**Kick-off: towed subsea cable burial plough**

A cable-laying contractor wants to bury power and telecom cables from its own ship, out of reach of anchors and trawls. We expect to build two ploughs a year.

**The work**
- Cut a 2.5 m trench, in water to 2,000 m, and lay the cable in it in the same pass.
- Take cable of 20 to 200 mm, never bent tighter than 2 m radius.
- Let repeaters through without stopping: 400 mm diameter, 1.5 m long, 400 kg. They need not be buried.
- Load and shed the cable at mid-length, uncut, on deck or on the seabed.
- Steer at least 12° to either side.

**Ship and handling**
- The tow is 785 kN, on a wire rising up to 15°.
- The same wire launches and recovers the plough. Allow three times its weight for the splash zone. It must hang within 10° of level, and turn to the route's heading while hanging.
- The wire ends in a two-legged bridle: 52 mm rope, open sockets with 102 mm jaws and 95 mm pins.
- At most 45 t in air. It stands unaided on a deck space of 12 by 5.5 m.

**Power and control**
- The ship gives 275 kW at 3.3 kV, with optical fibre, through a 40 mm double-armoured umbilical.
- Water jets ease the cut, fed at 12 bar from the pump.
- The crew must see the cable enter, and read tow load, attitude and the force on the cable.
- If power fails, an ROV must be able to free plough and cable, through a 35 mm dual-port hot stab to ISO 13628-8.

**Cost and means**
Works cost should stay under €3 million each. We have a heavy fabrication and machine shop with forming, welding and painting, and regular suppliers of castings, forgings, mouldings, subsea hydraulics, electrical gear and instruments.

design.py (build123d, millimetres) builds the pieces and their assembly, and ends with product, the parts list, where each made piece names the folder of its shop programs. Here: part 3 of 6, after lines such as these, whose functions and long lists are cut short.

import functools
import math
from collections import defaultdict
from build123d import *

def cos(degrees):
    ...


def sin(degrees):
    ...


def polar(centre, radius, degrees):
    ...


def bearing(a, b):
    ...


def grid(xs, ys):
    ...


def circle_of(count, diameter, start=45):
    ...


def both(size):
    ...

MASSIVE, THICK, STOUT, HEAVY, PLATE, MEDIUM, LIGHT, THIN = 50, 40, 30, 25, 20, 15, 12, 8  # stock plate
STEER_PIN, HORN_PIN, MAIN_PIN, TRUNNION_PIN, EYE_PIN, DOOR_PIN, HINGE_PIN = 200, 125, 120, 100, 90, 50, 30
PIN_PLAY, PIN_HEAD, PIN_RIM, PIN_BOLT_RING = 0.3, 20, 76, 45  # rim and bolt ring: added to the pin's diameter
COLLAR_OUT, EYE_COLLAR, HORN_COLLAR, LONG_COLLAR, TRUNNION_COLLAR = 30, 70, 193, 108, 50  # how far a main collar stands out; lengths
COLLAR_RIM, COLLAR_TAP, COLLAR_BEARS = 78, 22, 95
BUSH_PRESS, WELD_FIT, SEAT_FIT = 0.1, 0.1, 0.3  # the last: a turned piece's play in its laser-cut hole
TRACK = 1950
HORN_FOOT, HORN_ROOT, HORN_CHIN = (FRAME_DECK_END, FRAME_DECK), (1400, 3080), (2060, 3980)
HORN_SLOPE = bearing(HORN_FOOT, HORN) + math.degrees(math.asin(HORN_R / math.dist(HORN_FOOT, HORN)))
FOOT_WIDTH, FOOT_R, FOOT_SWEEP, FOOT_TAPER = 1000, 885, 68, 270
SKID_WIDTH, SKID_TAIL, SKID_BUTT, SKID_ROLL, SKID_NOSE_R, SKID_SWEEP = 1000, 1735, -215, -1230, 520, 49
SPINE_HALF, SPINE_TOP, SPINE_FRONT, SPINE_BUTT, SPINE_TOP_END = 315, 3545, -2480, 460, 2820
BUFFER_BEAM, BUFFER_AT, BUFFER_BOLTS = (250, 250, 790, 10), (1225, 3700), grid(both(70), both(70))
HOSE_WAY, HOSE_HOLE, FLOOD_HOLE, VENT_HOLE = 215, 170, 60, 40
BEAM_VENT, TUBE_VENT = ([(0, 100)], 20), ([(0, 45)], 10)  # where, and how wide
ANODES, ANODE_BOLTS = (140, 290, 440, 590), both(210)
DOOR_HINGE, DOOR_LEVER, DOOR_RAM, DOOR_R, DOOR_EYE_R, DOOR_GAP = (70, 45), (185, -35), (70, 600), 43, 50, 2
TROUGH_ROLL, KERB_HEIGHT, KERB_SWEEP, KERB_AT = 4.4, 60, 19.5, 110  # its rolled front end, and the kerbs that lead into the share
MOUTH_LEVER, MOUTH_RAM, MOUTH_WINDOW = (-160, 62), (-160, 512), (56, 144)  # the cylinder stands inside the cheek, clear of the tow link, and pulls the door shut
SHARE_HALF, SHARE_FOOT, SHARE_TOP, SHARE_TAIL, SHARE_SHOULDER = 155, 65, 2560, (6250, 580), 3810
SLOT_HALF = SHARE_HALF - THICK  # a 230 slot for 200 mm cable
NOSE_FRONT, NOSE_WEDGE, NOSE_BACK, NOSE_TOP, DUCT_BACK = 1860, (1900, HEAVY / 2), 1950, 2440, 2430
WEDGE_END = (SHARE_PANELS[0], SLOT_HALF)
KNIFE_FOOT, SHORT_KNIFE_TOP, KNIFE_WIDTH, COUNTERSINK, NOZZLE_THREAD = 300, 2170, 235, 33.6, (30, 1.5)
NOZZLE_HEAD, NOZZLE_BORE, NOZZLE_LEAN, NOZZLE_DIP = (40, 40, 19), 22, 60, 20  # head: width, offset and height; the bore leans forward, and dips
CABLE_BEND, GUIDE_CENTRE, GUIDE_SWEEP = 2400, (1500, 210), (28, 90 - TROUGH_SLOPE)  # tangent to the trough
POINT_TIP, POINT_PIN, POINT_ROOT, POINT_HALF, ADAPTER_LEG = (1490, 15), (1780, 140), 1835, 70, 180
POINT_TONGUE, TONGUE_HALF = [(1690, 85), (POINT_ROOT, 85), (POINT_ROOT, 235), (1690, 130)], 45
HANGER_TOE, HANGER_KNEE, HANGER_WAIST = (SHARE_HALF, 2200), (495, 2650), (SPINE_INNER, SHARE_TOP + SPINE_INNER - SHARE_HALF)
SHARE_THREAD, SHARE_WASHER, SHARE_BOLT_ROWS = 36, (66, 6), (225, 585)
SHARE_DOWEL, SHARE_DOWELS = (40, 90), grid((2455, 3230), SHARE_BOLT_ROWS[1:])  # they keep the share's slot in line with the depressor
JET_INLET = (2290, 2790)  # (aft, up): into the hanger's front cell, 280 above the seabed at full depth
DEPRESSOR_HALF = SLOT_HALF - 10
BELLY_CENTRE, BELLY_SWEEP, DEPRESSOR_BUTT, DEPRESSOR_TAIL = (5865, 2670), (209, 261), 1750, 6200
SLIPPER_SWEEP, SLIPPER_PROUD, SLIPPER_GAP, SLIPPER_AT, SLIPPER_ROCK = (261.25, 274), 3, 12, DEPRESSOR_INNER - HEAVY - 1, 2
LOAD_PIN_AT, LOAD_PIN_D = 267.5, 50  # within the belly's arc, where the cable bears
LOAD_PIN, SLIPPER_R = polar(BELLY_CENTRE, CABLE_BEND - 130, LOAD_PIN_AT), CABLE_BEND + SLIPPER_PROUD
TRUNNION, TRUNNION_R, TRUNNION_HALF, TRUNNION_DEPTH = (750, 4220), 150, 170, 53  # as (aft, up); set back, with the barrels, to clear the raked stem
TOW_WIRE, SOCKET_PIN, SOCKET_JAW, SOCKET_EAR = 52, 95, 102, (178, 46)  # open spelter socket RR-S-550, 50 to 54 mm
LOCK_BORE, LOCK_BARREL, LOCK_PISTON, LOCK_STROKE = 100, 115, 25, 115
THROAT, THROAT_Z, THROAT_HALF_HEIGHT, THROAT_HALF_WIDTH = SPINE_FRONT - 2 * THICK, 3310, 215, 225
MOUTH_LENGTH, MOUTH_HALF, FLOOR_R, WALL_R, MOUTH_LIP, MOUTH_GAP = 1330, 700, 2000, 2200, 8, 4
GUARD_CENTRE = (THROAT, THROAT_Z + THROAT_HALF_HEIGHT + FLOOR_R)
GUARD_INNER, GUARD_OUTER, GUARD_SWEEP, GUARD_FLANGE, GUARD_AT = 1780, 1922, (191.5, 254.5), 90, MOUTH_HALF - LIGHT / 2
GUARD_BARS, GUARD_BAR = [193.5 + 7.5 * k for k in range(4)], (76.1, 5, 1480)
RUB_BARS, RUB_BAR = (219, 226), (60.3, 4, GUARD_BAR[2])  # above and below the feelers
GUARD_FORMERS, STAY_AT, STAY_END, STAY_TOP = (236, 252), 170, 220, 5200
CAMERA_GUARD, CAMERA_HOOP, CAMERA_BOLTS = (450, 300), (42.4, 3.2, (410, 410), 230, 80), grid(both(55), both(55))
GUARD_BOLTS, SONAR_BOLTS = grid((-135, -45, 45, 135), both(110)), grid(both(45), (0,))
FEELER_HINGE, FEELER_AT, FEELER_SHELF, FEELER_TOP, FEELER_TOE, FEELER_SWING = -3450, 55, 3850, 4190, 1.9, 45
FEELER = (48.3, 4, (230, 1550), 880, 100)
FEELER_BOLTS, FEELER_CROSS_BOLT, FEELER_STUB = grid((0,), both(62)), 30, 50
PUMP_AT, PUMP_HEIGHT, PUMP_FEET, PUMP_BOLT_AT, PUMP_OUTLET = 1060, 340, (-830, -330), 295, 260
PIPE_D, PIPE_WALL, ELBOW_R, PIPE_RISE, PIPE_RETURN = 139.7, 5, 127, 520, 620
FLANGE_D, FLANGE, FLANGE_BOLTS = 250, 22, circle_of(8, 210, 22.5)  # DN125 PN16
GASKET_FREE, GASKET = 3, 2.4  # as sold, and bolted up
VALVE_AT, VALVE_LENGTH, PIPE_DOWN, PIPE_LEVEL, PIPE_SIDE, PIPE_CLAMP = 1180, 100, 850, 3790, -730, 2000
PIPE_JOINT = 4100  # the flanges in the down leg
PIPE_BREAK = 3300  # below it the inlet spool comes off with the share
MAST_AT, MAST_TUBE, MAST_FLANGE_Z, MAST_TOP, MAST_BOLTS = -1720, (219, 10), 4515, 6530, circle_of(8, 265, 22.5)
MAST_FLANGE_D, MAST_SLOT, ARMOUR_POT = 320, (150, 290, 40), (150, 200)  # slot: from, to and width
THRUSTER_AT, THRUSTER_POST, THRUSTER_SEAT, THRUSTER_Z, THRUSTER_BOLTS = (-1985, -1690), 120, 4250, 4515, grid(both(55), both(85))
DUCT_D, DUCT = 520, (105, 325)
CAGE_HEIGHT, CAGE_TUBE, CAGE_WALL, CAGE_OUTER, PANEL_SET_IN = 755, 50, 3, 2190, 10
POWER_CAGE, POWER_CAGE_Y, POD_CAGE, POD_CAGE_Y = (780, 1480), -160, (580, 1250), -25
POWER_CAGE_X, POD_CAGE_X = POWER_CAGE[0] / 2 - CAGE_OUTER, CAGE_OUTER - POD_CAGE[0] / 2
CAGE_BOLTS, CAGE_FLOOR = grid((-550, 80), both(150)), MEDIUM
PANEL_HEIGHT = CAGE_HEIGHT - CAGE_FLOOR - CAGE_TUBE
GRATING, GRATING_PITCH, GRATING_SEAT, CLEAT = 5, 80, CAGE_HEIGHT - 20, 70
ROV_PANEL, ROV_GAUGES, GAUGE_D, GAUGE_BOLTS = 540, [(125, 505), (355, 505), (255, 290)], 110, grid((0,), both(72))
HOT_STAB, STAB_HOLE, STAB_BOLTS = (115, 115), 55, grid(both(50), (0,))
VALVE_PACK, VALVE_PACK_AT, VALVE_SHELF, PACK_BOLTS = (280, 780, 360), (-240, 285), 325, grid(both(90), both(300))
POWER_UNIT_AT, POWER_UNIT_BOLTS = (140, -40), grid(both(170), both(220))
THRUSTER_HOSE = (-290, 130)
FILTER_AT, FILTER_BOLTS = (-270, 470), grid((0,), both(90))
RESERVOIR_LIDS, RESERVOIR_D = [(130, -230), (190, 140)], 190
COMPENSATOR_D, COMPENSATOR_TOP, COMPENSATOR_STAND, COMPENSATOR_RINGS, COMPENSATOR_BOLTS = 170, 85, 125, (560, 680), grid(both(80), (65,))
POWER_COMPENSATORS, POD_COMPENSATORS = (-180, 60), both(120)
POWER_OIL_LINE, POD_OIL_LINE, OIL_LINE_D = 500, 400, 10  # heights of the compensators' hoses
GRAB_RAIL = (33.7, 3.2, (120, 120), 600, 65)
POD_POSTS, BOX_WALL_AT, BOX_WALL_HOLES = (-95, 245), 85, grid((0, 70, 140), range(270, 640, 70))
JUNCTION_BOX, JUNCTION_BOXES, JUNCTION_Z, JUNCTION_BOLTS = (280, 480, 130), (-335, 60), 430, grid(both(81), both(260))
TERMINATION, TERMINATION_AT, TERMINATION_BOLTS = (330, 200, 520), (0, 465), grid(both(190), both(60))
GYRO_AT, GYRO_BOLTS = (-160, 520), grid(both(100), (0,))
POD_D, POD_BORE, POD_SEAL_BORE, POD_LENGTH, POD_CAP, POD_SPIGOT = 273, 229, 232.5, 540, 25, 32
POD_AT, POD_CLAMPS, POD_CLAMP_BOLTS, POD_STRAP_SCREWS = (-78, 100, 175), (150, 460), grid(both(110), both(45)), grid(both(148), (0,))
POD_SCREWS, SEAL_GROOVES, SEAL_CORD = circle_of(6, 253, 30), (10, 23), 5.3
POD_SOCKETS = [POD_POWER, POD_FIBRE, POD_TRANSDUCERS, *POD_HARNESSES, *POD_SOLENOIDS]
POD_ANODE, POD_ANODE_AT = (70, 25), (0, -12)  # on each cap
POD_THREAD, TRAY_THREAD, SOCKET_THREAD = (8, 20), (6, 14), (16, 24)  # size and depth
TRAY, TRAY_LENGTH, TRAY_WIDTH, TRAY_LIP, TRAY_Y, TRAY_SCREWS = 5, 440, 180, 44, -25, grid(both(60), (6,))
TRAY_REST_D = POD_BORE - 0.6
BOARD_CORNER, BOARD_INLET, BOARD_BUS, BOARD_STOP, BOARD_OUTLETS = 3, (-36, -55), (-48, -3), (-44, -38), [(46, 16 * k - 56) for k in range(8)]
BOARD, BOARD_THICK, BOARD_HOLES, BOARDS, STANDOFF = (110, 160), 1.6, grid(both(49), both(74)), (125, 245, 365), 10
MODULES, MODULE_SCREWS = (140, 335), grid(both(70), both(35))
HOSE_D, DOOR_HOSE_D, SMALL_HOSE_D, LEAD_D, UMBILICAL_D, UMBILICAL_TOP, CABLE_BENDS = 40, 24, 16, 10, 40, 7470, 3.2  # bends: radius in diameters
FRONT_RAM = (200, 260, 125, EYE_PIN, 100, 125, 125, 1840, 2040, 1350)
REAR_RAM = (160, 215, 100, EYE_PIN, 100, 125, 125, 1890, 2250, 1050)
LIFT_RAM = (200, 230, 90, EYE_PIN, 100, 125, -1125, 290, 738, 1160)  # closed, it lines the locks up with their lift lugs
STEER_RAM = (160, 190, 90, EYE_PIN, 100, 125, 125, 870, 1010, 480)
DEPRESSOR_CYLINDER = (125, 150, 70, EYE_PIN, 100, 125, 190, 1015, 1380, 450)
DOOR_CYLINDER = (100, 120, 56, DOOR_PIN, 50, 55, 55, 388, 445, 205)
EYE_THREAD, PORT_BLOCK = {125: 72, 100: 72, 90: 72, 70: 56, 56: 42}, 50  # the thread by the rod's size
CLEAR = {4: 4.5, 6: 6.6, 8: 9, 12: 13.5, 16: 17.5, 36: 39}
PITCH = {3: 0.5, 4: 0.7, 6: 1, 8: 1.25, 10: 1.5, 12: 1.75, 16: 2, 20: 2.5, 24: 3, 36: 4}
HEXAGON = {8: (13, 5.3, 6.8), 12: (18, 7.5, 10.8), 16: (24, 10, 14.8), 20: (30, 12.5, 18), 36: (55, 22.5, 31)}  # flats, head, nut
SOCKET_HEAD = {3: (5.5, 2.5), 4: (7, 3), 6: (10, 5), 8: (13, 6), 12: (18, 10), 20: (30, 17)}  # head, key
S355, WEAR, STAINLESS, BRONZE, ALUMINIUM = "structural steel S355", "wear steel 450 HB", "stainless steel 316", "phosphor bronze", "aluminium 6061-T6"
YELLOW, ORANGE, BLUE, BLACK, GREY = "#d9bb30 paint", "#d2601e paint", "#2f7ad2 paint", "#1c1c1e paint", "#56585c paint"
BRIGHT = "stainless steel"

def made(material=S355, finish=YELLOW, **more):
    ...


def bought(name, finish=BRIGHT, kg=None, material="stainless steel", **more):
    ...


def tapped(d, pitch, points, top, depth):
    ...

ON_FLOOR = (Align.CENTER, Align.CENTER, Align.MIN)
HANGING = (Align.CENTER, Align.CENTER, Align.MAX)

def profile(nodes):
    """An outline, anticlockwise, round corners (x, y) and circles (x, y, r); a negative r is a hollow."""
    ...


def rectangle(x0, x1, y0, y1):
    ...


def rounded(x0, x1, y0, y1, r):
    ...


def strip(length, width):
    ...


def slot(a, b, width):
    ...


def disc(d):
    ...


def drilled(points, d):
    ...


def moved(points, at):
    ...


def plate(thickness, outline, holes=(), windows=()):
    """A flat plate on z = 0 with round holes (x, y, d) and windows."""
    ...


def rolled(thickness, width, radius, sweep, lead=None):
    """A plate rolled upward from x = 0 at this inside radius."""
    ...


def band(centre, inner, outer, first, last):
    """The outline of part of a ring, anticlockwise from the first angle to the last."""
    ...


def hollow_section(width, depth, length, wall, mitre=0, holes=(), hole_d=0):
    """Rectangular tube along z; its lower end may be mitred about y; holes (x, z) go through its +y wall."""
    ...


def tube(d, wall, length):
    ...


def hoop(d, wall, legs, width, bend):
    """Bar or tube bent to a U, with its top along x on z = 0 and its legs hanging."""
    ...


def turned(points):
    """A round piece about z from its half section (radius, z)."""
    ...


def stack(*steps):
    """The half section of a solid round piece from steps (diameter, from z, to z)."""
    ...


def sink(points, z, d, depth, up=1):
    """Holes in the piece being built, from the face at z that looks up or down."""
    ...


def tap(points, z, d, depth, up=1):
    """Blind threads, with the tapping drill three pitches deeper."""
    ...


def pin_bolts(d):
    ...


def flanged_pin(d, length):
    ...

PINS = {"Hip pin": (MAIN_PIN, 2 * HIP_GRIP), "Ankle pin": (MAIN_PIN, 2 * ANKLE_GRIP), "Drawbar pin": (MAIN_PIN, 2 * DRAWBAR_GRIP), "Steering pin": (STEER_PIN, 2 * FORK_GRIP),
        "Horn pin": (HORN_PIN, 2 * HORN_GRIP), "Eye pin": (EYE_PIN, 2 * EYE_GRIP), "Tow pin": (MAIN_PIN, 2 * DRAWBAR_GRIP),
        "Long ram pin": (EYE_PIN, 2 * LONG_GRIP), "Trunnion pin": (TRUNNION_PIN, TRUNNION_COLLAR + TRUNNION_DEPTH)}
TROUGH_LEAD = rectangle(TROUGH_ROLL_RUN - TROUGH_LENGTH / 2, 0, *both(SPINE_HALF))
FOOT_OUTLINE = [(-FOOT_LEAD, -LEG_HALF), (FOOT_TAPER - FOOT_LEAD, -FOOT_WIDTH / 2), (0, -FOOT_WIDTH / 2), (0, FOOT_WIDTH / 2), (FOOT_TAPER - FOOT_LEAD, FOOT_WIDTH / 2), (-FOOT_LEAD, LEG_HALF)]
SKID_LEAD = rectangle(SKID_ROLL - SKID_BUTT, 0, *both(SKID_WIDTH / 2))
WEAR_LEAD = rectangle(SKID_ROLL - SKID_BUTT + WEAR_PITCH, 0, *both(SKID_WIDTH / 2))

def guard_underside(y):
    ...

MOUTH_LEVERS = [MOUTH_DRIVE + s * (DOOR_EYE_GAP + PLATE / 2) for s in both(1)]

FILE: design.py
def mouth_bridge(y):
    """It spans from the roof to the cheek, under the guard's flange and over the barrel, and carries the cylinder's pin."""
    roof = THROAT_HALF_HEIGHT + FLOOR_R - math.sqrt((FLOOR_R - LIGHT) ** 2 - (y - PLATE / 2 - THROAT) ** 2)
    top, (x, up), boss_node = guard_underside(y + PLATE / 2)[1] - THROAT_Z - 4, MOUTH_RAM, (*MOUTH_RAM, DOOR_EYE_R)
    outer = [(x + 70, up - 44), (-HEAVY, up - 57), (-HEAVY, top), (-HEAVY - 30, top)]
    inner = [(x - 240, roof + 15), (x - 240, roof), (x - 80, roof), (x - 62, roof + 18)]
    return plate(PLATE, [*outer, boss_node, *inner, boss_node], [(*MOUTH_RAM, DOOR_PIN + 0.2)])


@made()
def make_mouth_front_bridge():
    return mouth_bridge(MOUTH_LEVERS[0])


@made()
def make_mouth_rear_bridge():
    return mouth_bridge(MOUTH_LEVERS[1])


@made()
def make_guard_former():
    return plate(MEDIUM, strip(FLOOR_R - LIGHT - GUARD_OUTER, 2 * (MOUTH_HALF - HEAVY)))


@made()
def make_guard_web():
    return plate(MEDIUM, band(GUARD_CENTRE, GUARD_INNER + THIN, GUARD_OUTER - THIN, *GUARD_SWEEP))


@made()
def make_guard_outer_flange():
    return rolled(*ROLLED["Guard outer flange"])


@made()
def make_guard_inner_flange():
    return rolled(*ROLLED["Guard inner flange"])


@made()
def make_guard_bar():
    return tube(*GUARD_BAR)


@made(STAINLESS, BRIGHT)
def make_rub_bar():
    """It keeps a rising cable off the roof's lip and off the feelers."""
    return tube(*RUB_BAR)


STAY_START = 180 + math.degrees(math.asin((GUARD_CENTRE[1] - STAY_TOP) / (GUARD_OUTER - THIN)))


@made()
def make_stay_web():
    outer, inner = GUARD_OUTER - THIN, GUARD_INNER - 60
    outline = band(GUARD_CENTRE, inner, outer, STAY_START, STAY_END)[:-1] + [(THROAT - math.sqrt(inner ** 2 - (GUARD_CENTRE[1] - STAY_TOP) ** 2), STAY_TOP)]
    return plate(MEDIUM, outline)


@made()
def make_stay_flange():
    return rolled(*ROLLED["Stay flange"])


@made()
def make_camera_platform():
    width, length = CAMERA_GUARD
    return plate(MEDIUM, rounded(-width / 2 - 50, width / 2 + 50, -length / 2, length / 2, 15), drilled(GUARD_BOLTS, 12) + drilled(SONAR_BOLTS, 8))


@made()
def make_camera_base():
    width, length = CAMERA_GUARD
    return plate(LIGHT, rounded(-width / 2, width / 2, -length / 2, length / 2, 15), drilled(GUARD_BOLTS, 13.5) + drilled(CAMERA_BOLTS, 8) + drilled(HOOP_FEET, 24))


HOOP_AT = CAMERA_GUARD[0] / 2 - 32
CAMERA_RAIL = (33.7, 3.2, 2 * HOOP_AT - CAMERA_HOOP[0])
HOOP_FEET = grid(both(HOOP_AT), both(CAMERA_HOOP[3] / 2))


@made()
def make_camera_hoop():
    return hoop(*CAMERA_HOOP)


@made()
def make_camera_rail():
    return tube(*CAMERA_RAIL)


@made()
def make_feeler_shelf():
    holes = [(x + dx, y, 8) for x in both(FEELER_AT) for dx, y in FEELER_BOLTS]
    return plate(LIGHT, rounded(-150, 150, -90, 90, 12), holes)


@made()
def make_feeler_gusset():
    top, radius = FEELER_SHELF - LIGHT, FLOOR_R - LIGHT
    front, back = ((y, GUARD_CENTRE[1] - math.sqrt(radius ** 2 - (y - THROAT) ** 2)) for y in (FEELER_HINGE - 80, FEELER_HINGE + 80))
    return plate(LIGHT, [front, (*GUARD_CENTRE, radius), back, (back[0], top), (front[0], top)])


@made(finish=BLACK)
def make_feeler():
    with BuildPart() as part:
        add(hoop(*FEELER))
        with Locations(Plane((0, 0, FEELER_CROSS_BOLT - FEELER[2][0]), z_dir=(1, 0, 0))):
            Cylinder(CLEAR[8] / 2, 2 * FEELER[0], mode=Mode.SUBTRACT)
    return part.part


# Rolled plates: thickness, width, inside radius, sweep, and the outline of a flat lead
ROLLED = {
    "Cable guide": (LIGHT, 2 * SLOT_HALF, CABLE_BEND - LIGHT, GUIDE_SWEEP[1] - GUIDE_SWEEP[0]),
    "Depressor belly": (LIGHT, 2 * DEPRESSOR_HALF, CABLE_BEND - LIGHT, BELLY_SWEEP[1] - BELLY_SWEEP[0]),
    "Slipper": (LIGHT, 2 * DEPRESSOR_HALF, SLIPPER_R - LIGHT, SLIPPER_SWEEP[1] - SLIPPER_SWEEP[0]),
    "Trough front floor": (LIGHT, 2 * SPINE_HALF, CABLE_BEND - LIGHT, TROUGH_ROLL, TROUGH_LEAD),
    "Trough kerb": (LIGHT, KERB_HEIGHT, CABLE_BEND - LIGHT, KERB_SWEEP),
    "Rear foot": (MEDIUM, FOOT_WIDTH, FOOT_R, FOOT_SWEEP, FOOT_OUTLINE),
    "Skid nose": (LIGHT, SKID_WIDTH, SKID_NOSE_R, SKID_SWEEP, SKID_LEAD),
    "Skid wear nose": (MEDIUM, SKID_WIDTH, SKID_NOSE_R + LIGHT, SKID_SWEEP, WEAR_LEAD),
    "Guard outer flange": (THIN, GUARD_FLANGE, GUARD_OUTER - THIN, GUARD_SWEEP[1] - GUARD_SWEEP[0]),
    "Guard inner flange": (THIN, GUARD_FLANGE, GUARD_INNER, GUARD_SWEEP[1] - GUARD_SWEEP[0]),
    "Stay flange": (THIN, 130, GUARD_OUTER - THIN, STAY_END - STAY_START - 1),
}


# ---------------------------------------------------------------- cages
def cage_floor(size, middle, track, holes):
    bolts = [(track - middle[0] + x, y - middle[1], 17.5) for y, x in CAGE_BOLTS]
    return plate(CAGE_FLOOR, rectangle(*both(size[0] / 2), *both(size[1] / 2)), [(track - middle[0], HOSE_WAY - middle[1], HOSE_HOLE), *bolts, *drilled(holes, 12)])


POD_CLAMP_AT = [(POD_AT[0], POD_AT[1] - along) for along in POD_CLAMPS]


@made()
def make_power_cage_floor():
    return cage_floor(POWER_CAGE, (POWER_CAGE_X, POWER_CAGE_Y), -TRACK, moved(POWER_UNIT_BOLTS, POWER_UNIT_AT) + moved(FILTER_BOLTS, FILTER_AT))


@made()
def make_pod_cage_floor():
    holes = moved(TERMINATION_BOLTS, TERMINATION_AT) + [hole for at in POD_CLAMP_AT for hole in moved(POD_CLAMP_BOLTS, at)]
    return cage_floor(POD_CAGE, (POD_CAGE_X, POD_CAGE_Y), TRACK, holes)


CAGE_TUBES = {"Cage post": CAGE_HEIGHT - CAGE_FLOOR, "Cage mullion": PANEL_HEIGHT, "Power cage rail": POWER_CAGE[1] - 2 * CAGE_TUBE, "Power cage tie": POWER_CAGE[0] - 2 * CAGE_TUBE,
              "Pod cage rail": POD_CAGE[1] - 2 * CAGE_TUBE, "Pod cage tie": POD_CAGE[0] - 2 * CAGE_TUBE}


def cage_tube(name):
    """Square tube with a hole that lets it flood."""
    return hollow_section(CAGE_TUBE, CAGE_TUBE, CAGE_TUBES[name], CAGE_WALL, holes=TUBE_VENT[0], hole_d=TUBE_VENT[1])


@made()
def make_cage_post():
    return cage_tube("Cage post")


@made()
def make_cage_mullion():
    return cage_tube("Cage mullion")


@made()
def make_power_cage_rail():
    return cage_tube("Power cage rail")


@made()
def make_power_cage_tie():
    return cage_tube("Power cage tie")


@made()
def make_pod_cage_rail():
    return cage_tube("Pod cage rail")


@made()
def make_pod_cage_tie():
    return cage_tube("Pod cage tie")


@made()
def make_grating_cleat():
    """It fills a corner of the cage's top; the eye bolt that holds the grating on it also lifts the cage."""
    return plate(PLATE, rectangle(*both(CLEAT / 2), *both(CLEAT / 2)), [(0, 0, 16)])


def cleats(size):
    return grid(*(both((length - CLEAT) / 2 - CAGE_TUBE) for length in size))


def grating(size, lids=()):
    """A perforated tread plate; it stays whole round its screws and round the reservoir's lids."""
    x, y = (side / 2 - CAGE_TUBE - 3 for side in size)
    xs, ys = ([GRATING_PITCH * (k - (n - 1) / 2) for k in range(n)] for n in (int(2 * x // GRATING_PITCH), int(2 * y // GRATING_PITCH)))
    mesh = [p for p in grid(xs, ys) if all(math.dist(p, q) > 50 for q in cleats(size)) and all(math.dist(p, q) > 130 for q in lids)]
    holes = drilled(mesh, 30) + drilled(cleats(size), CLEAR[16]) + drilled(lids, RESERVOIR_D + 10)
    return plate(GRATING, rectangle(-x, x, -y, y), holes)


@made(finish="#4fae2a paint")
def make_power_cage_grating():
    return grating(POWER_CAGE, RESERVOIR_LIDS)


@made(finish="#4fae2a paint")
def make_pod_cage_grating():
    return grating(POD_CAGE)


@made()
def make_power_cage_front():
    return plate(THIN, rectangle(*both(POWER_CAGE[0] / 2 - CAGE_TUBE), 0, PANEL_HEIGHT), [(*THRUSTER_HOSE, 60), *drilled(grid(POWER_COMPENSATORS, (POWER_OIL_LINE - CAGE_FLOOR,)), 30)])


@made()
def make_pod_cage_front():
    return plate(THIN, rectangle(*both(POD_CAGE[0] / 2 - CAGE_TUBE), 0, PANEL_HEIGHT), drilled(grid(POD_COMPENSATORS, (POD_OIL_LINE - CAGE_FLOOR,)), 30), [rounded(30, 200, 60, 160, 15)])


@made()
def make_rov_panel():
    holes = drilled(ROV_GAUGES, GAUGE_D + 1) + [(*hole, 8) for gauge in ROV_GAUGES for hole in moved(GAUGE_BOLTS, gauge)]
    return plate(THIN, rectangle(0, ROV_PANEL, 0, PANEL_HEIGHT), [(*HOT_STAB, STAB_HOLE), *drilled(moved(STAB_BOLTS, HOT_STAB), CLEAR[8]), *holes])


@made()
def make_compensator_ring():
    outline = [(-112, COMPENSATOR_STAND), (0, 0, 112), (112, COMPENSATOR_STAND)]
    return plate(HEAVY, outline, [(0, 0, COMPENSATOR_D + 1), *drilled(COMPENSATOR_BOLTS, 8)])


@made()
def make_valve_shelf():
    return plate(LIGHT, rectangle(*both(VALVE_PACK[0] / 2 - 10), *both(VALVE_PACK[1] / 2)), drilled(PACK_BOLTS, 13.5))


@made()
def make_shelf_leg():
    return plate(LIGHT, rectangle(*both(VALVE_PACK[0] / 2 - 25), 0, VALVE_SHELF - CAGE_FLOOR - LIGHT), [(0, 150, 130)])


@made()
def make_box_wall():
    """It carries the junction boxes on one side and the gyrocompass on the other."""
    holes = [hole for y in JUNCTION_BOXES for hole in moved(JUNCTION_BOLTS, (y, JUNCTION_Z))] + moved(GYRO_BOLTS, GYRO_AT)
    outline = [(-540, CAGE_FLOOR), (130, CAGE_FLOOR), (130, 130), (200, 130), (200, 720), (-540, 720)]
    return plate(LIGHT, outline, drilled(holes, 8) + drilled(BOX_WALL_HOLES, VENT_HOLE))


@made(finish="#e8a11c paint")
def make_grab_rail():
    return hoop(*GRAB_RAIL)


# ---------------------------------------------------------------- the one-atmosphere pod, for 2,000 m
def pod_tube_section():
    r, bore, seal = POD_D / 2, POD_BORE / 2, POD_SEAL_BORE / 2
    half = [(bore, POD_SPIGOT + 4), (seal, POD_SPIGOT + 3), (seal, 4), (seal + 1.2, 0), (r - 1, 0), (r, 1)]
    return half + [(x, POD_LENGTH - z) for x, z in reversed(half)]


@made(ALUMINIUM, "dark grey anodised aluminium")
def make_pod_tube():
    with BuildPart() as part:
        add(turned(pod_tube_section()))
        tap(POD_SCREWS, 0, *POD_THREAD, up=-1)
        tap(POD_SCREWS, POD_LENGTH, *POD_THREAD)
    return part.part


GROOVE_R, GROOVE_WIDTH = 112, 7  # O-ring ISO 3601 224 x 5.3 in NBR 90, squeezed 20%


def pod_cap_section(grooves=SEAL_GROOVES):
    r, spigot = POD_D / 2, POD_SEAL_BORE / 2 - 0.1
    seals = [corner for z in grooves for corner in ((spigot, z - GROOVE_WIDTH / 2), (GROOVE_R, z - GROOVE_WIDTH / 2), (GROOVE_R, z + GROOVE_WIDTH / 2), (spigot, z + GROOVE_WIDTH / 2))]
    return [(0, -POD_CAP), (r - 1, -POD_CAP), (r, 1 - POD_CAP), (r, 0), (spigot, 0), *seals, (spigot, POD_SPIGOT - 1), (spigot - 1, POD_SPIGOT), (0, POD_SPIGOT)]


@made(ALUMINIUM, "dark grey anodised aluminium")
def make_pod_blank_cap():
    """The anode's seat and the face on the tube are masked, so that the anodes protect caps and tube as one; screws go in with anti-corrosion paste."""
    with BuildPart() as part:
        add(turned(pod_cap_section()))
        sink(POD_SCREWS, -POD_CAP, CLEAR[8], POD_CAP, up=-1)
        tap([POD_ANODE_AT], -POD_CAP, *POD_THREAD, up=-1)
    return part.part


@made(ALUMINIUM, "dark grey anodised aluminium")
def make_pod_connector_cap():
    with BuildPart() as part:
        add(make_pod_blank_cap())
        sink(POD_SOCKETS, -POD_CAP, *SOCKET_THREAD, up=-1)
        sink(POD_SOCKETS, -POD_CAP, 14, POD_CAP + POD_SPIGOT, up=-1)
        tap(TRAY_SCREWS, POD_SPIGOT, *TRAY_THREAD)
    return part.part


TRAY_BEND = 2 * TRAY


def tray_holes():
    """Threads for the boards' standoffs, and clear holes for the modules below."""
    return [(*hole, 3) for x in BOARDS for hole in moved(BOARD_HOLES, (x, 0))] + [(*hole, CLEAR[4]) for x in MODULES for hole in moved(MODULE_SCREWS, (x, 0))]


def lip_holes():
    """Each lip's place along the tray, the way it faces, and its holes' size."""
    return (0, -1, CLEAR[6]), (TRAY_LENGTH, 1, CLEAR[8])


@made("aluminium 5052-H32", "aluminium")
def make_pod_tray():
    with BuildPart() as part:
        with BuildSketch(Plane.XZ):
            corner = TRAY_BEND + TRAY
            near, far = (corner, corner), (TRAY_LENGTH - corner, corner)
            add(profile([(0, TRAY_LIP), (*near, corner), (*far, corner), (TRAY_LENGTH, TRAY_LIP), (TRAY_LENGTH - TRAY, TRAY_LIP), (*far, -TRAY_BEND), (*near, -TRAY_BEND), (TRAY, TRAY_LIP)]))
        extrude(amount=TRAY_WIDTH / 2, both=True)
        for x, y, d in tray_holes():
            sink([(x, y)], TRAY, d, TRAY)
        for (x, way, d), (across, up) in grid(lip_holes(), TRAY_SCREWS):
            with Locations(Plane((x, across, up - TRAY_Y), z_dir=(way, 0, 0))):
                Hole(d / 2, TRAY)
    return part.part


@made("acetal (POM)", "black plastic")
def make_tray_rest():
    """It carries the tray's far end in the tube's bore; the flat lets the air by."""
    r = TRAY_REST_D / 2
    return plate(MEDIUM, [polar((0, 0), r, 110), (0, 0, r), polar((0, 0), r, 70)], drilled(TRAY_SCREWS, 8))


@made("FR4", "green plastic")
def make_valve_driver_board():
    return plate(BOARD_THICK, rounded(*both(BOARD[0] / 2), *both(BOARD[1] / 2), BOARD_CORNER), drilled(BOARD_HOLES, 3.2))


# ---------------------------------------------------------------- jet pipes
PUMP_ORIGIN = polar(polar(HORN_FOOT, PUMP_AT, HORN_SLOPE), PUMP_HEIGHT, HORN_SLOPE + 90)
PUMP_FLANGE, PIPE_CROWN = (polar(PUMP_ORIGIN, up, HORN_SLOPE + 90) for up in (PUMP_OUTLET + GASKET, PIPE_RISE))
PIPE_CORNER = polar(PIPE_CROWN, PIPE_RETURN, HORN_SLOPE + 180)
PUMP_SPOOL = [(TRACK, *PUMP_FLANGE), (TRACK, *PIPE_CROWN), (TRACK, *PIPE_CORNER), (VALVE_AT + VALVE_LENGTH + GASKET, *PIPE_CORNER)]
VALVE_SPOOL = [(VALVE_AT - GASKET, *PIPE_CORNER), (PIPE_DOWN, *PIPE_CORNER), (PIPE_DOWN, PIPE_CORNER[0], PIPE_JOINT + GASKET)]
SHARE_SPOOL = [(PIPE_DOWN, PIPE_CORNER[0], PIPE_JOINT), (PIPE_DOWN, PIPE_CORNER[0], PIPE_LEVEL), (PIPE_SIDE, PIPE_CORNER[0], PIPE_LEVEL),
               (PIPE_SIDE, JET_INLET[0], PIPE_LEVEL), (PIPE_SIDE, JET_INLET[0], PIPE_BREAK + GASKET)]
INLET_SPOOL = [(PIPE_SIDE, JET_INLET[0], PIPE_BREAK), (PIPE_SIDE, *JET_INLET), (-HANGER_KNEE[0] - HEAVY - GASKET, *JET_INLET)]


def straights(spool):
    """Each straight of a spool: how far from its corner it starts, and its length. Its ends lie inside the flanges."""
    ends = [FLANGE / 2, *[ELBOW_R] * (len(spool) - 2), FLANGE / 2]
    return [(start, math.dist(a, b) - start - end) for a, b, start, end in zip(spool, spool[1:], ends, ends[1:])]


PIPES = dict(zip(("Outlet pipe", "Return pipe", "Valve pipe", "Branch pipe", "Down pipe", "Drop pipe", "Cross pipe", "Tail pipe", "Stub pipe", "Riser pipe", "Inlet pipe"),
                 (length for run in (PUMP_SPOOL, VALVE_SPOOL, SHARE_SPOOL, INLET_SPOOL) for _, length in straights(run))))


@made(STAINLESS, BRIGHT)
def make_outlet_pipe():
    return tube(PIPE_D, PIPE_WALL, PIPES["Outlet pipe"])


@made(STAINLESS, BRIGHT)
def make_return_pipe():
    return tube(PIPE_D, PIPE_WALL, PIPES["Return pipe"])


@made(STAINLESS, BRIGHT)
def make_valve_pipe():
    return tube(PIPE_D, PIPE_WALL, PIPES["Valve pipe"])


@made(STAINLESS, BRIGHT)
def make_branch_pipe():
    return tube(PIPE_D, PIPE_WALL, PIPES["Branch pipe"])


@made(STAINLESS, BRIGHT)
def make_down_pipe():
    return tube(PIPE_D, PIPE_WALL, PIPES["Down pipe"])


@made(STAINLESS, BRIGHT)
def make_drop_pipe():
    return tube(PIPE_D, PIPE_WALL, PIPES["Drop pipe"])


@made(STAINLESS, BRIGHT)
def make_cross_pipe():
    return tube(PIPE_D, PIPE_WALL, PIPES["Cross pipe"])


@made(STAINLESS, BRIGHT)
def make_tail_pipe():
    return tube(PIPE_D, PIPE_WALL, PIPES["Tail pipe"])


@made(STAINLESS, BRIGHT)
def make_stub_pipe():
    return tube(PIPE_D, PIPE_WALL, PIPES["Stub pipe"])


@made(STAINLESS, BRIGHT)
def make_riser_pipe():
    return tube(PIPE_D, PIPE_WALL, PIPES["Riser pipe"])


@made(STAINLESS, BRIGHT)
def make_inlet_pipe():
    return tube(PIPE_D, PIPE_WALL, PIPES["Inlet pipe"])


# ---------------------------------------------------------------- bought: cylinders
def eye(pin, width, neck, shank):
    """A cylinder's eye about z; the neck points along +x. Its spherical bearing is drawn as a plain bore"""
    with BuildPart() as part:
        Cylinder((pin + width) / 2, width)
        Box(neck, min(shank, pin + width - 10), width, align=(Align.MIN, Align.CENTER, Align.CENTER))
        Hole(pin / 2)
    return part.part


def along_x(d, start, end, mode=Mode.ADD):
    with Locations(Plane.YZ.offset(start)):
        Cylinder(d / 2, end - start, align=ON_FLOOR, mode=mode)


def port_block(size):
    """Where the over-centre valves, both G1/2 ports and the transducer's socket sit: along the barrel, and above its axis."""
    bore, outside, *_, start, end, closed, stroke = size
    return (start + 0.55 * bore if start > 0 else -200), outside / 2 + PORT_BLOCK


def barrel(size, base_pin=None):
    bore, outside, rod, pin, width, neck, start, end, closed, stroke = size
    with BuildPart() as part:
        along_x(outside, start, end)
        if start > 0:
            add(eye(base_pin or pin, width, start + 1, outside - 30))
        at, top = port_block(size)
        with Locations((at, top, 0)):
            Box(0.7 * bore, PORT_BLOCK + (outside - bore) / 2, 0.6 * bore, align=(Align.CENTER, Align.MAX, Align.CENTER))
        along_x(bore, start + bore / 4, end - bore / 2, Mode.SUBTRACT)
        along_x(rod + 0.2, start + bore / 4, end, Mode.SUBTRACT)
    return part.part


def piston_rod(size):
    """Drawn from the middle of its eye, with the piston at the far end."""
    bore, outside, rod, pin, width, neck, start, end, closed, stroke = size
    tail = start + bore / 4 + 3 - closed
    with BuildPart() as part:
        along_x(rod, tail, -neck)
        along_x(EYE_THREAD[rod], -neck, -pin / 2 - 5)
        along_x(bore - 0.2, tail, tail + bore / 2)
    return part.part


def rod_eye(size):
    bore, outside, rod, pin, width, neck, *_ = size
    with BuildPart() as part:
        add(eye(pin, width, neck, rod + 20), rotation=(0, 0, 180))
        along_x(EYE_THREAD[rod], -neck, -pin / 2 - 3, Mode.SUBTRACT)
    return part.part


def eye_thread(size, is_male):
    rod, pin, _, neck = size[2:6]
    return [{"male": is_male, "d": EYE_THREAD[rod], "pitch": 2, "from": [-neck, 0, 0], "to": [-pin / 2 - (5 if is_male else 3), 0, 0]}]


def ram(size, mount="eye ends"):
    return f"subsea hydraulic cylinder {size[0]}/{size[2]} x {size[9]}, {mount}, 250 bar, with over-centre valves and linear transducer"


LIFT_CYLINDER = ram(LIFT_RAM, f"trunnion ring with greased {TRUNNION_PIN} mm bronze bushes") + ", holding to 350 bar"


@bought(ram(FRONT_RAM), BLUE, 330, "steel")
def make_front_barrel():
    return barrel(FRONT_RAM, HORN_PIN)


@bought(ram(FRONT_RAM), "chrome", 190, "steel", threads=eye_thread(FRONT_RAM, True))
def make_front_rod():
    return piston_rod(FRONT_RAM)


@bought(ram(FRONT_RAM), BLUE, 16, "steel", threads=eye_thread(FRONT_RAM, False))
def make_front_rod_eye():
    return rod_eye(FRONT_RAM)


@bought(ram(REAR_RAM), BLUE, 250, "steel")
def make_rear_barrel():
    return barrel(REAR_RAM, HORN_PIN)


@bought(ram(REAR_RAM), "chrome", 135, "steel", threads=eye_thread(REAR_RAM, True))
def make_rear_rod():
    return piston_rod(REAR_RAM)


@bought(ram(REAR_RAM), BLUE, 15, "steel", threads=eye_thread(REAR_RAM, False))
def make_rear_rod_eye():
    return rod_eye(REAR_RAM)


@bought(LIFT_CYLINDER, BLUE, 155, "steel")
def make_lift_barrel():
    return barrel(LIFT_RAM)


@bought(LIFT_CYLINDER, "chrome", 110, "steel", threads=eye_thread(LIFT_RAM, True))
def make_lift_rod():
    return piston_rod(LIFT_RAM)


@bought(LIFT_CYLINDER, BLUE, 15, "steel", threads=eye_thread(LIFT_RAM, False))
def make_lift_rod_eye():
    return rod_eye(LIFT_RAM)


@bought(ram(STEER_RAM), BLUE, 80, "steel")
def make_steering_barrel():
    return barrel(STEER_RAM)


@bought(ram(STEER_RAM), "chrome", 45, "steel", threads=eye_thread(STEER_RAM, True))
def make_steering_rod():
    return piston_rod(STEER_RAM)


@bought(ram(STEER_RAM), BLUE, 15, "steel", threads=eye_thread(STEER_RAM, False))
def make_steering_rod_eye():
    return rod_eye(STEER_RAM)


@bought(ram(DEPRESSOR_CYLINDER), BLUE, 65, "steel")
def make_depressor_barrel():
    return barrel(DEPRESSOR_CYLINDER)


@bought(ram(DEPRESSOR_CYLINDER), "chrome", 40, "steel", threads=eye_thread(DEPRESSOR_CYLINDER, True))
def make_depressor_rod():
    return piston_rod(DEPRESSOR_CYLINDER)


@bought(ram(DEPRESSOR_CYLINDER), BLUE, 15, "steel", threads=eye_thread(DEPRESSOR_CYLINDER, False))
def make_depressor_rod_eye():
    return rod_eye(DEPRESSOR_CYLINDER)


@bought(ram(DOOR_CYLINDER), BLUE, 16, "steel")
def make_door_barrel():
    return barrel(DOOR_CYLINDER)


@bought(ram(DOOR_CYLINDER), "chrome", 8, "steel", threads=eye_thread(DOOR_CYLINDER, True))
def make_door_rod():
    return piston_rod(DOOR_CYLINDER)


@bought(ram(DOOR_CYLINDER), BLUE, 2.3, "steel", threads=eye_thread(DOOR_CYLINDER, False))
def make_door_rod_eye():
    return rod_eye(DOOR_CYLINDER)


LOCK_CYLINDER = f"subsea locking cylinder {LOCK_BORE}/{EYE_PIN} x {LOCK_STROKE}, front flange, 250 bar, with a 431 stainless rod as its pin, holding valves and two end switches"
LOCK_TOP = PIN_HEAD + LOCK_STROKE + LOCK_PISTON


@bought(LOCK_CYLINDER, YELLOW, 7, "steel")
def make_lock_barrel():
    with BuildPart() as part:
        add(turned(stack((EYE_PIN + PIN_RIM, 0, PIN_HEAD), (LOCK_BARREL, PIN_HEAD, LOCK_TOP + LIGHT))))
        add(turned(stack((EYE_PIN, 0, PIN_HEAD), (LOCK_BORE, PIN_HEAD, LOCK_TOP))), mode=Mode.SUBTRACT)
        sink(pin_bolts(EYE_PIN), PIN_HEAD, CLEAR[12], PIN_HEAD)
    return part.part


@bought(LOCK_CYLINDER, "chrome", 11)
def make_lock_pin():
    """Drawn back, with its tapered nose just inside the outer collar."""
    r, nose, piston = (EYE_PIN - PIN_PLAY) / 2, 2 - EYE_COLLAR, LOCK_BORE / 2 - 0.1
    return turned([(0, nose), (r - 4, nose), (r, nose + 12), (r, LOCK_TOP - LOCK_PISTON), (piston, LOCK_TOP - LOCK_PISTON), (piston, LOCK_TOP), (0, LOCK_TOP)])


@bought(LIFT_CYLINDER, YELLOW, 36, "steel")
def make_lift_trunnion():
    with BuildPart() as part:
        with BuildSketch(Plane.YZ):
            RegularPolygon(LIFT_RAM[1] / 2 + STOUT, 8, major_radius=False, rotation=22.5)
        extrude(amount=80, both=True)
        Cylinder(75, 2 * TRUNNION_HALF)
        along_x(LIFT_RAM[1], -80, 80, Mode.SUBTRACT)
        for up in both(1):
            sink([(0, 0)], up * TRUNNION_HALF, TRUNNION_PIN, TRUNNION_DEPTH, up)  # its bushes are drawn as one with the ring
    return part.part


# ---------------------------------------------------------------- bought: fasteners
# A4 stainless unless named otherwise. All are set with thread locker, which also seals those that pass through the jet duct's walls.
def hexagon(flats, height):
    with BuildPart() as part:
        with BuildSketch():
            RegularPolygon(flats / 2, 6, major_radius=False)
        extrude(amount=height)
    return part.part


def bolt(d, length):
    with BuildPart() as part:
        add(hexagon(*HEXAGON[d][:2]))
        Cylinder(d / 2, length, align=HANGING)
    return part.part


def nut(d):
    with BuildPart() as part:
        add(hexagon(HEXAGON[d][0], HEXAGON[d][2]))
        Hole(d / 2)
    return part.part


def cap_screw(d, length):
    head, key = SOCKET_HEAD[d]
    with BuildPart() as part:
        add(turned(stack((d, -length, 0), (head, 0, d))))
        with Locations((0, 0, d / 2)):
            add(hexagon(key, d), mode=Mode.SUBTRACT)
    return part.part


def male(d, pitch, length):
    return [{"male": True, "d": d, "pitch": pitch, "from": [0, 0, 0], "to": [0, 0, -length]}]


@bought("ISO4017 M8x16")
def make_bolt_m8x16():
    return bolt(8, 16)


@bought("ISO4017 M8x20")
def make_bolt_m8x20():
    return bolt(8, 20)


@bought("ISO4017 M8x60")
def make_bolt_m8x60():
    return bolt(8, 60)


@bought("ISO4017 M12x25")
def make_bolt_m12x25():
    return bolt(12, 25)


@bought("ISO4017 M12x30")
def make_bolt_m12x30():
    return bolt(12, 30)


@bought("ISO4017 M12x35")
def make_bolt_m12x35():
    return bolt(12, 35)


@bought("ISO4017 M16x35")
def make_bolt_m16x35():
    return bolt(16, 35)


@bought("ISO4017 M16x45")
def make_bolt_m16x45():
    return bolt(16, 45)


@bought("ISO4017 M16x65")
def make_bolt_m16x65():
    return bolt(16, 65)


@bought("ISO4017 M20x45")
def make_bolt_m20x45():
    return bolt(20, 45)


@bought("ISO4017 M20x110")
def make_bolt_m20x110():
    return bolt(20, 110)


@bought("hexagon bolt M36x100, 10.9, zinc flake, tightened to 560 kN", kg=1.2, material="steel", threads=male(SHARE_THREAD, PITCH[SHARE_THREAD], 100))
def make_bolt_m36x100():
    return bolt(SHARE_THREAD, 100)


@bought("hardened washer EN 14399-6 M36, zinc flake", kg=0.11, material="steel")
def make_washer_m36():
    d, thickness = SHARE_WASHER
    return tube(d, (d - SHARE_THREAD - 1) / 2, thickness)

@bought("dowel pin ISO 2338 40 m6 x 90, stainless", kg=0.89)
def make_share_dowel():
    d, length = SHARE_DOWEL
    return turned([(0, -length), (d / 2 - 1, -length), (d / 2, 4 - length), (d / 2, -1), (d / 2 - 1, 0), (0, 0)])


@bought("ISO4032 M8")
def make_nut_m8():
    return nut(8)


@bought("ISO4032 M16")
def make_nut_m16():
    return nut(16)


@bought("ISO4032 M20")
def make_nut_m20():
    return nut(20)


@bought("ISO4762 M3x6")
def make_screw_m3x6():
    return cap_screw(3, 6)


@bought("ISO4762 M4x12")
def make_screw_m4x12():
    return cap_screw(4, 12)


@bought("ISO4762 M6x16")
def make_screw_m6x16():
    return cap_screw(6, 16)


@bought("ISO4762 M8x40")
def make_screw_m8x40():
    return cap_screw(8, 40)


@bought("ISO4762 M12x35")
def make_screw_m12x35():
    return cap_screw(12, 35)


@bought("ISO4762 M20x60")
def make_screw_m20x60():
    return cap_screw(20, 60)


@bought("eye bolt DIN 580 M16, 700 kg, stainless A4", kg=0.28, threads=male(16, PITCH[16], 27))
def make_eye_bolt():
    with BuildPart() as part:
        add(turned([(0, -27), (8, -27), (8, 0), (17.5, 0), (17.5, 5), (4, 12), (0, 12)]))
        with Locations(Plane.XZ.shift_origin((0, 0, 30.5))):
            Torus(24.5, 7)
    return part.part


@bought("subsea grease nipple M10x1, stainless 316", kg=0.008, threads=male(10, 1, 6))
def make_grease_nipple():
    with BuildPart() as part:
        add(turned(stack((10, -6, 0), (5, 0, 8), (6.5, 8, 12))))
        add(hexagon(11, 4))
    return part.part


@bought("board pillar M3 x 10, male-female, brass", "brass", 0.002, "brass", threads=male(3, 0.5, 6) + tapped(3, 0.5, [(0, 0)], STANDOFF, 7))
def make_standoff():
    with BuildPart() as part:
        add(hexagon(5.5, STANDOFF))
        Cylinder(1.5, 6, align=HANGING)
        sink([(0, 0)], STANDOFF, 3, 7)
    return part.part


@bought(f"ORING {2 * GROOVE_R:g}x{SEAL_CORD}", "black rubber", material="rubber NBR")
def make_pod_seal():
    with BuildPart() as part:
        Torus(GROOVE_R + SEAL_CORD / 2, SEAL_CORD / 2)
    return part.part


# ---------------------------------------------------------------- bought: soil and tow gear
@bought("cast ripper tooth for a 90 mm adapter nose", ORANGE, 24, "cast steel")
def make_share_point():
    with BuildPart() as part:
        for y, low, high, half in ((POINT_TIP[0], POINT_TIP[1], POINT_TIP[1] + 20, 45), (1660, 35, 160, 60), (POINT_ROOT, 50, KNIFE_FOOT, POINT_HALF)):
            with BuildSketch(Plane.YZ.offset(y)), Locations(((low + high) / 2, 0)):
                Rectangle(high - low, 2 * half)
        loft(ruled=True)
        extrude(profile(POINT_TONGUE), amount=TONGUE_HALF + 0.5, both=True, mode=Mode.SUBTRACT)
        with Locations(POINT_PIN):
            Hole(12.5)
    return part.part


@bought("weld-on ripper adapter with a 90 mm nose and two legs, cast alloy steel", YELLOW, 38, "cast steel")
def make_point_adapter():
    """Its legs straddle the share's nose and lie on the wedges, flush with the knives."""
    angle = bearing(NOSE_WEDGE, WEDGE_END)
    root = polar(NOSE_WEDGE, PLATE, angle + 90)
    leg = polar(root, ADAPTER_LEG, angle)
    half = [(POINT_ROOT, POINT_HALF), polar(leg, PLATE, angle + 90), leg, root, (root[0], HEAVY / 2), (NOSE_FRONT, HEAVY / 2)]
    with BuildPart() as part:
        with BuildSketch(Plane.XZ.offset(-SHARE_FOOT)):
            add(profile([(y, -x) for y, x in half] + half[::-1]))
        extrude(amount=KNIFE_FOOT - SHARE_FOOT - 5, dir=(0, 1, 0))
        extrude(profile(POINT_TONGUE), amount=TONGUE_HALF, both=True)
        with Locations(POINT_PIN):
            Hole(12.5)
    return part.part


@bought("carbide-lined angle jet nozzle, 60 degrees, 22 mm bore, M30x1.5", "blackened steel", 0.35, threads=male(*NOZZLE_THREAD, PLATE))
def make_jet_nozzle():
    width, offset, height = NOZZLE_HEAD
    with BuildPart() as part:
        add(plate(height, slot((0, 0), (offset, 0), width)))
        Cylinder(NOZZLE_THREAD[0] / 2, PLATE, align=HANGING)
        with BuildLine(Plane.XZ):
            FilletPolyline((0, -PLATE), (0, 5), polar((0, 5), 2 * offset, 90 - NOZZLE_LEAN), radius=NOZZLE_BORE / 2 + 1)
        with BuildSketch(Plane.XY.offset(-PLATE)):
            Circle(NOZZLE_BORE / 2)
        sweep(mode=Mode.SUBTRACT)
    return part.part


@bought("countersunk socket screw M16x40, 10.9, zinc flake", "blackened steel", 0.07, "steel", threads=[{"male": True, "d": 16, "pitch": 2, "from": [0, 0, -9], "to": [0, 0, -40]}])
def make_knife_screw():
    with BuildPart() as part:
        add(turned([(0, -40), (8, -40), (8, 8 - COUNTERSINK / 2), (COUNTERSINK / 2, 0), (0, 0)]))
        with Locations((0, 0, -5)):
            add(hexagon(10, 5), mode=Mode.SUBTRACT)
    return part.part


@bought("spring pin ISO 8752 25x120", "blackened steel", 0.28, "spring steel")
def make_point_pin():
    return tube(25, 5, 120)


@bought("subsea load pin 50 x 210, 5 t, 4-20 mA", kg=3.2)
def make_load_pin():
    return turned(stack((LOAD_PIN_D, -2 * DEPRESSOR_HALF, 0)))


@bought("slit clamp collar 50 x 80 x 19, weld-on, with its pinch screw", kg=0.45, material=STAINLESS)
def make_load_pin_hub():
    return tube(80, 15, 19)  # without its slit and screw


SOCKET = "open spelter socket RR-S-550 for 50 to 54 mm wire rope"
SOCKET_BASKET, SOCKET_LENGTH = 230, 520


@bought(SOCKET, kg=57, material="cast steel")
def make_spelter_socket():
    d, thickness = SOCKET_EAR
    with BuildPart() as part:
        with Locations(Plane.YZ):
            add(turned([(0, SOCKET_BASKET), (SOCKET_GRIP + 5, SOCKET_BASKET), (42, SOCKET_LENGTH), (0, SOCKET_LENGTH)]))
        for low in (SOCKET_JAW / 2, -SOCKET_GRIP):
            with Locations((0, 0, low)):
                add(plate(thickness, [(0, 0, d / 2), (SOCKET_BASKET + 10, -55), (SOCKET_BASKET + 10, 55)], [(0, 0, SOCKET_PIN)]))
    return part.part


SOCKET_GRIP, SOCKET_NUT = SOCKET_JAW / 2 + SOCKET_EAR[1], (80, 4, 30)  # the nut's thread, pitch and height


@bought("spelter socket pin 95, bolt type, M80x4", kg=14, material="steel", threads=[{"male": True, "d": SOCKET_NUT[0], "pitch": SOCKET_NUT[1], "from": [0, 0, 5 - SOCKET_GRIP], "to": [0, 0, -SOCKET_GRIP - 35]}])
def make_socket_pin():
    return turned(stack((SOCKET_NUT[0], -SOCKET_GRIP - 35, 5 - SOCKET_GRIP), (SOCKET_PIN, 5 - SOCKET_GRIP, SOCKET_GRIP), (125, SOCKET_GRIP, SOCKET_GRIP + 20)))


@bought("slotted thin nut M80x4 with split pin", kg=1.5, material="steel", threads=tapped(*SOCKET_NUT[:2], [(0, 0)], SOCKET_NUT[2], SOCKET_NUT[2]))
def make_socket_nut():
    with BuildPart() as part:
        add(hexagon(115, SOCKET_NUT[2]))
        Hole(SOCKET_NUT[0] / 2)
    return part.part


@bought("biaxial subsea load pin 120, 800 kN, flanged", YELLOW, 32)
def make_tow_pin():
    """Its two gauge bridges give the tow's load and its angle."""
    return flanged_pin(*PINS["Tow pin"])


@bought("oil-filled amplifier housing that plugs onto a load pin, 24 V", "#d9d4cf paint", 9)
def make_tow_sensor():
    with BuildPart() as part:
        add(turned(stack((MAIN_PIN + COLLAR_RIM, 0, PIN_HEAD), (240, PIN_HEAD, 65))))
        sink(pin_bolts(MAIN_PIN), 65, 32, 65 - PIN_HEAD)
        sink(pin_bolts(MAIN_PIN), 65, 13.5, 65)
    return part.part


@bought("rubber buffer block 230 x 230 x 40, steel-backed", "black rubber", 4, "steel")
def make_buffer():
    with BuildPart() as part:
        add(plate(40, rounded(-115, 115, -115, 115, 10), drilled(BUFFER_BOLTS, 13.5)))
        sink(BUFFER_BOLTS, 40, 32, 32)
    return part.part


@bought("aluminium anode 4 kg, bolt-on", "aluminium", 4, "aluminium")
def make_anode():
    with BuildPart() as part:
        add(plate(THIN, rounded(-20, 20, -235, 235, 10), drilled(grid((0,), ANODE_BOLTS), 13.5)))
        with BuildSketch():
            RectangleRounded(90, 340, 20)
        extrude(amount=55, taper=10)
    return part.part


@bought("zinc disc anode 70 x 25, bolt-on", "zinc", 0.65, "zinc")
def make_pod_anode():
    d, height = POD_ANODE
    return turned([(CLEAR[8] / 2, 0), (d / 2, 0), (d / 2 - 3, height), (CLEAR[8] / 2, height)])


# ---------------------------------------------------------------- bought: jet system
PUMP_SET = "subsea jet pump set 600 m3/h at 12 bar, with 250 kW 3.3 kV oil-filled motor"  # its 40 L of oil shrink and swell by 3 L
MOTOR_D, MOTOR, COIL_PITCH = 470, (-980, -150), 46
CASING_D, CASING_BOLTS = MOTOR_D + 50, circle_of(6, 465, 0)
CASING_THREADS = [{"male": False, "d": 16, "pitch": PITCH[16], "from": [MOTOR[1], y, z], "to": [MOTOR[1] - 30, y, z]} for y, z in CASING_BOLTS]
COIL_TURNS = [PUMP_FEET[0] + 66 + COIL_PITCH * k for k in range(9)]
COIL_SCREWS, COIL_HEADER = [(COIL_TURNS[k] + COIL_PITCH / 2, 0) for k in (0, 7)], rectangle(COIL_TURNS[0] - 16, COIL_TURNS[-1] + 16, -20, 20)


@bought(PUMP_SET, BLACK, 950, "steel", threads=tapped(8, 1.25, COIL_SCREWS, MOTOR_D / 2, 16) + CASING_THREADS)
def make_jet_motor():
    with BuildPart() as part:
        along_x(MOTOR_D, *MOTOR)
        along_x(CASING_D, MOTOR[1] - 110, MOTOR[1])
        with Locations(Plane.YZ.offset(MOTOR[1])), Locations(*CASING_BOLTS):
            Hole(8, 30)
        along_x(260, MOTOR[0] - 60, MOTOR[0])
        add(plate(MOTOR_D / 2, COIL_HEADER))
        sink(COIL_SCREWS, MOTOR_D / 2, 8, 16)
        for x in PUMP_FEET:
            with Locations((x, 0, HEAVY - PUMP_HEIGHT)):
                add(plate(PLATE, rounded(-50, 50, -PUMP_BOLT_AT - 35, PUMP_BOLT_AT + 35, 12), drilled(grid((0,), both(PUMP_BOLT_AT)), 22)))
                Box(80, 300, 160, align=ON_FLOOR)
    return part.part


@bought(PUMP_SET, kg=30)
def make_motor_cooling_coil():
    """Nine turns of oil pipe round the motor, joined by a header."""
    with BuildPart() as part:
        for x in COIL_TURNS:
            with Locations(Plane.YZ.offset(x)):
                Torus(MOTOR_D / 2 + 14, 12)
        with Locations((0, 0, MOTOR_D / 2)):
            add(plate(30, COIL_HEADER, drilled(COIL_SCREWS, 9)))
    return part.part


@bought(PUMP_SET, kg=260, threads=tapped(16, 2, FLANGE_BOLTS, PUMP_OUTLET, 28))
def make_jet_pump():
    """Volute, suction pipe and slotted strainer."""
    with BuildPart() as part:
        with Locations(Plane.YZ):
            add(turned([(0, MOTOR[1]), (150, MOTOR[1]), (150, -80), (200, -50), (200, 50), (110, 110), (75, 200), (75, 430), (105, 440), (105, 780), (0, 780)]))
        along_x(CASING_D, MOTOR[1], MOTOR[1] + PLATE)
        with Locations(Plane.YZ.offset(MOTOR[1] + PLATE)), Locations(*CASING_BOLTS):
            Hole(CLEAR[16] / 2, PLATE)
        add(turned(stack((PIPE_D + 20, 0, PUMP_OUTLET - 35), (FLANGE_D, PUMP_OUTLET - 35, PUMP_OUTLET))))
        along_x(120, -40, 770, Mode.SUBTRACT)
        sink([(0, 0)], PUMP_OUTLET, PIPE_D - 2 * PIPE_WALL, PUMP_OUTLET)
        sink(FLANGE_BOLTS, PUMP_OUTLET, 16, 28)
        with BuildSketch(Plane.YZ.offset(470)), PolarLocations(85, 12):
            Rectangle(60, 14)
        extrude(amount=280, mode=Mode.SUBTRACT)
    return part.part


@bought("butt-weld elbow 90 degrees, short radius, DN125, 316L", kg=3.4, material=STAINLESS)
def make_pipe_elbow():
    with BuildPart() as part:
        with BuildSketch(Plane.YZ.offset(-ELBOW_R)):
            Circle(PIPE_D / 2)
            Circle(PIPE_D / 2 - PIPE_WALL, mode=Mode.SUBTRACT)
        revolve(axis=Axis((-ELBOW_R, ELBOW_R, 0), (0, 0, 1)), revolution_arc=90)
    return part.part


@bought("slip-on flange EN 1092-1 DN125 PN16, 316L", kg=5.6, material=STAINLESS)
def make_pipe_flange():
    with BuildPart() as part:
        add(tube(FLANGE_D, (FLANGE_D - PIPE_D - WELD_FIT) / 2, FLANGE))  # its 141.5 bore is drawn closed by the weld
        sink(FLANGE_BOLTS, FLANGE, 18, FLANGE)
    return part.part


@bought("full-face gasket EN 1514-1 DN125 PN16 x 3, EPDM with fabric insert", "black rubber", 0.12, "rubber EPDM")
def make_pipe_gasket():
    with BuildPart() as part:
        with Locations((0, 0, (GASKET - GASKET_FREE) / 2)):
            add(tube(FLANGE_D, (FLANGE_D - 141) / 2, GASKET_FREE))
        sink(FLANGE_BOLTS, GASKET_FREE, 18, 2 * GASKET_FREE)
    return part.part


@bought("lugged full-bore swing check valve DN125 PN16", GREY, 18, threads=tapped(16, 2, FLANGE_BOLTS, VALVE_LENGTH, VALVE_LENGTH))
def make_jet_valve():
    with BuildPart() as part:
        add(tube(FLANGE_D + 20, 70, VALVE_LENGTH))
        sink(FLANGE_BOLTS, VALVE_LENGTH, 16, VALVE_LENGTH)
    return part.part


@bought("heavy pipe clamp DIN 3015-2 for 140 mm, with weld plate, cover plate and bolts", "#a9c79a plastic", 7, "steel")
def make_pipe_clamp():
    with BuildPart() as part:  # its two halves, plates and bolts are one block
        add(plate(90, rectangle(-120, 120, -100, 100), [(0, 0, PIPE_D)]))
        with Locations(Plane((0, -100, 45), x_dir=(1, 0, 0), z_dir=(0, -1, 0))):
            Box(230, 80, LIGHT, align=ON_FLOOR)
            with Locations(*((x, 0, LIGHT) for x in both(95))):
                add(hexagon(*HEXAGON[20][:2]))
    return part.part


# ---------------------------------------------------------------- bought: umbilical, thruster and sensors
STIFFENER, UMBILICAL_BORE = "polyurethane bend stiffener for 40 mm umbilical, 2 m, moulded on a stainless flange", UMBILICAL_D + 2


@bought("umbilical armour pot for 40 mm double-armoured cable, resin-filled cone, 150 kN", kg=38)
def make_armour_pot():
    """The umbilical's armour ends here, so that only its slack core goes on to the termination box."""
    d, depth = ARMOUR_POT
    with BuildPart() as part:
        add(turned(stack((d, -depth, 0), (MAST_FLANGE_D, 0, HEAVY))))
        Hole(UMBILICAL_BORE / 2)
        sink(MAST_BOLTS, HEAVY, CLEAR[16], HEAVY)
    return part.part


@bought(STIFFENER, kg=18)
def make_stiffener_flange():
    """Its spigot is moulded into the polyurethane."""
    with BuildPart() as part:
        add(plate(PLATE, disc(MAST_FLANGE_D), [(0, 0, UMBILICAL_BORE), *drilled(MAST_BOLTS, CLEAR[16])]))
        add(tube(130, 10, 250))
    return part.part


@bought(STIFFENER, "#d2601e plastic", 36, "TPU")
def make_bend_stiffener():
    bore, top = UMBILICAL_BORE / 2, MAST_TOP - MAST_FLANGE_Z - HEAVY
    with BuildPart() as part:
        add(turned([(bore, PLATE), (100, PLATE), (42, top), (bore, top)]))
        add(make_stiffener_flange(), mode=Mode.SUBTRACT)
    return part.part


THRUSTER = "hydraulic thruster 500 mm, ducted, 15 kW"
THRUSTER_HEIGHT, PROPELLER_AT = THRUSTER_Z - THRUSTER_SEAT, 215


@bought(THRUSTER, "#cfd020 paint", 28, "aluminium")
def make_thruster_motor():
    """Bent-axis motor on a strut; the strut's foot is bolted down and its arms carry the duct."""
    with BuildPart() as part:
        along_x(130, -70, PROPELLER_AT - 50)
        with Locations(Plane((-50, 0, 0), z_dir=(-cos(25), 0, -sin(25)))):
            Cylinder(55, 190, align=ON_FLOOR)
        with Locations((0, 0, -THRUSTER_HEIGHT)):
            add(plate(MEDIUM + 5, rounded(-75, 75, -105, 105, 12), drilled(THRUSTER_BOLTS, 13.5)))
            Box(70, 110, THRUSTER_HEIGHT, align=ON_FLOOR)
        with Locations((DUCT[0], 0, 0)):
            Box(50, 40, DUCT_D - 10, align=(Align.MAX, Align.CENTER, Align.CENTER))
        along_x(30.2, PROPELLER_AT - 120, PROPELLER_AT, Mode.SUBTRACT)
    return part.part
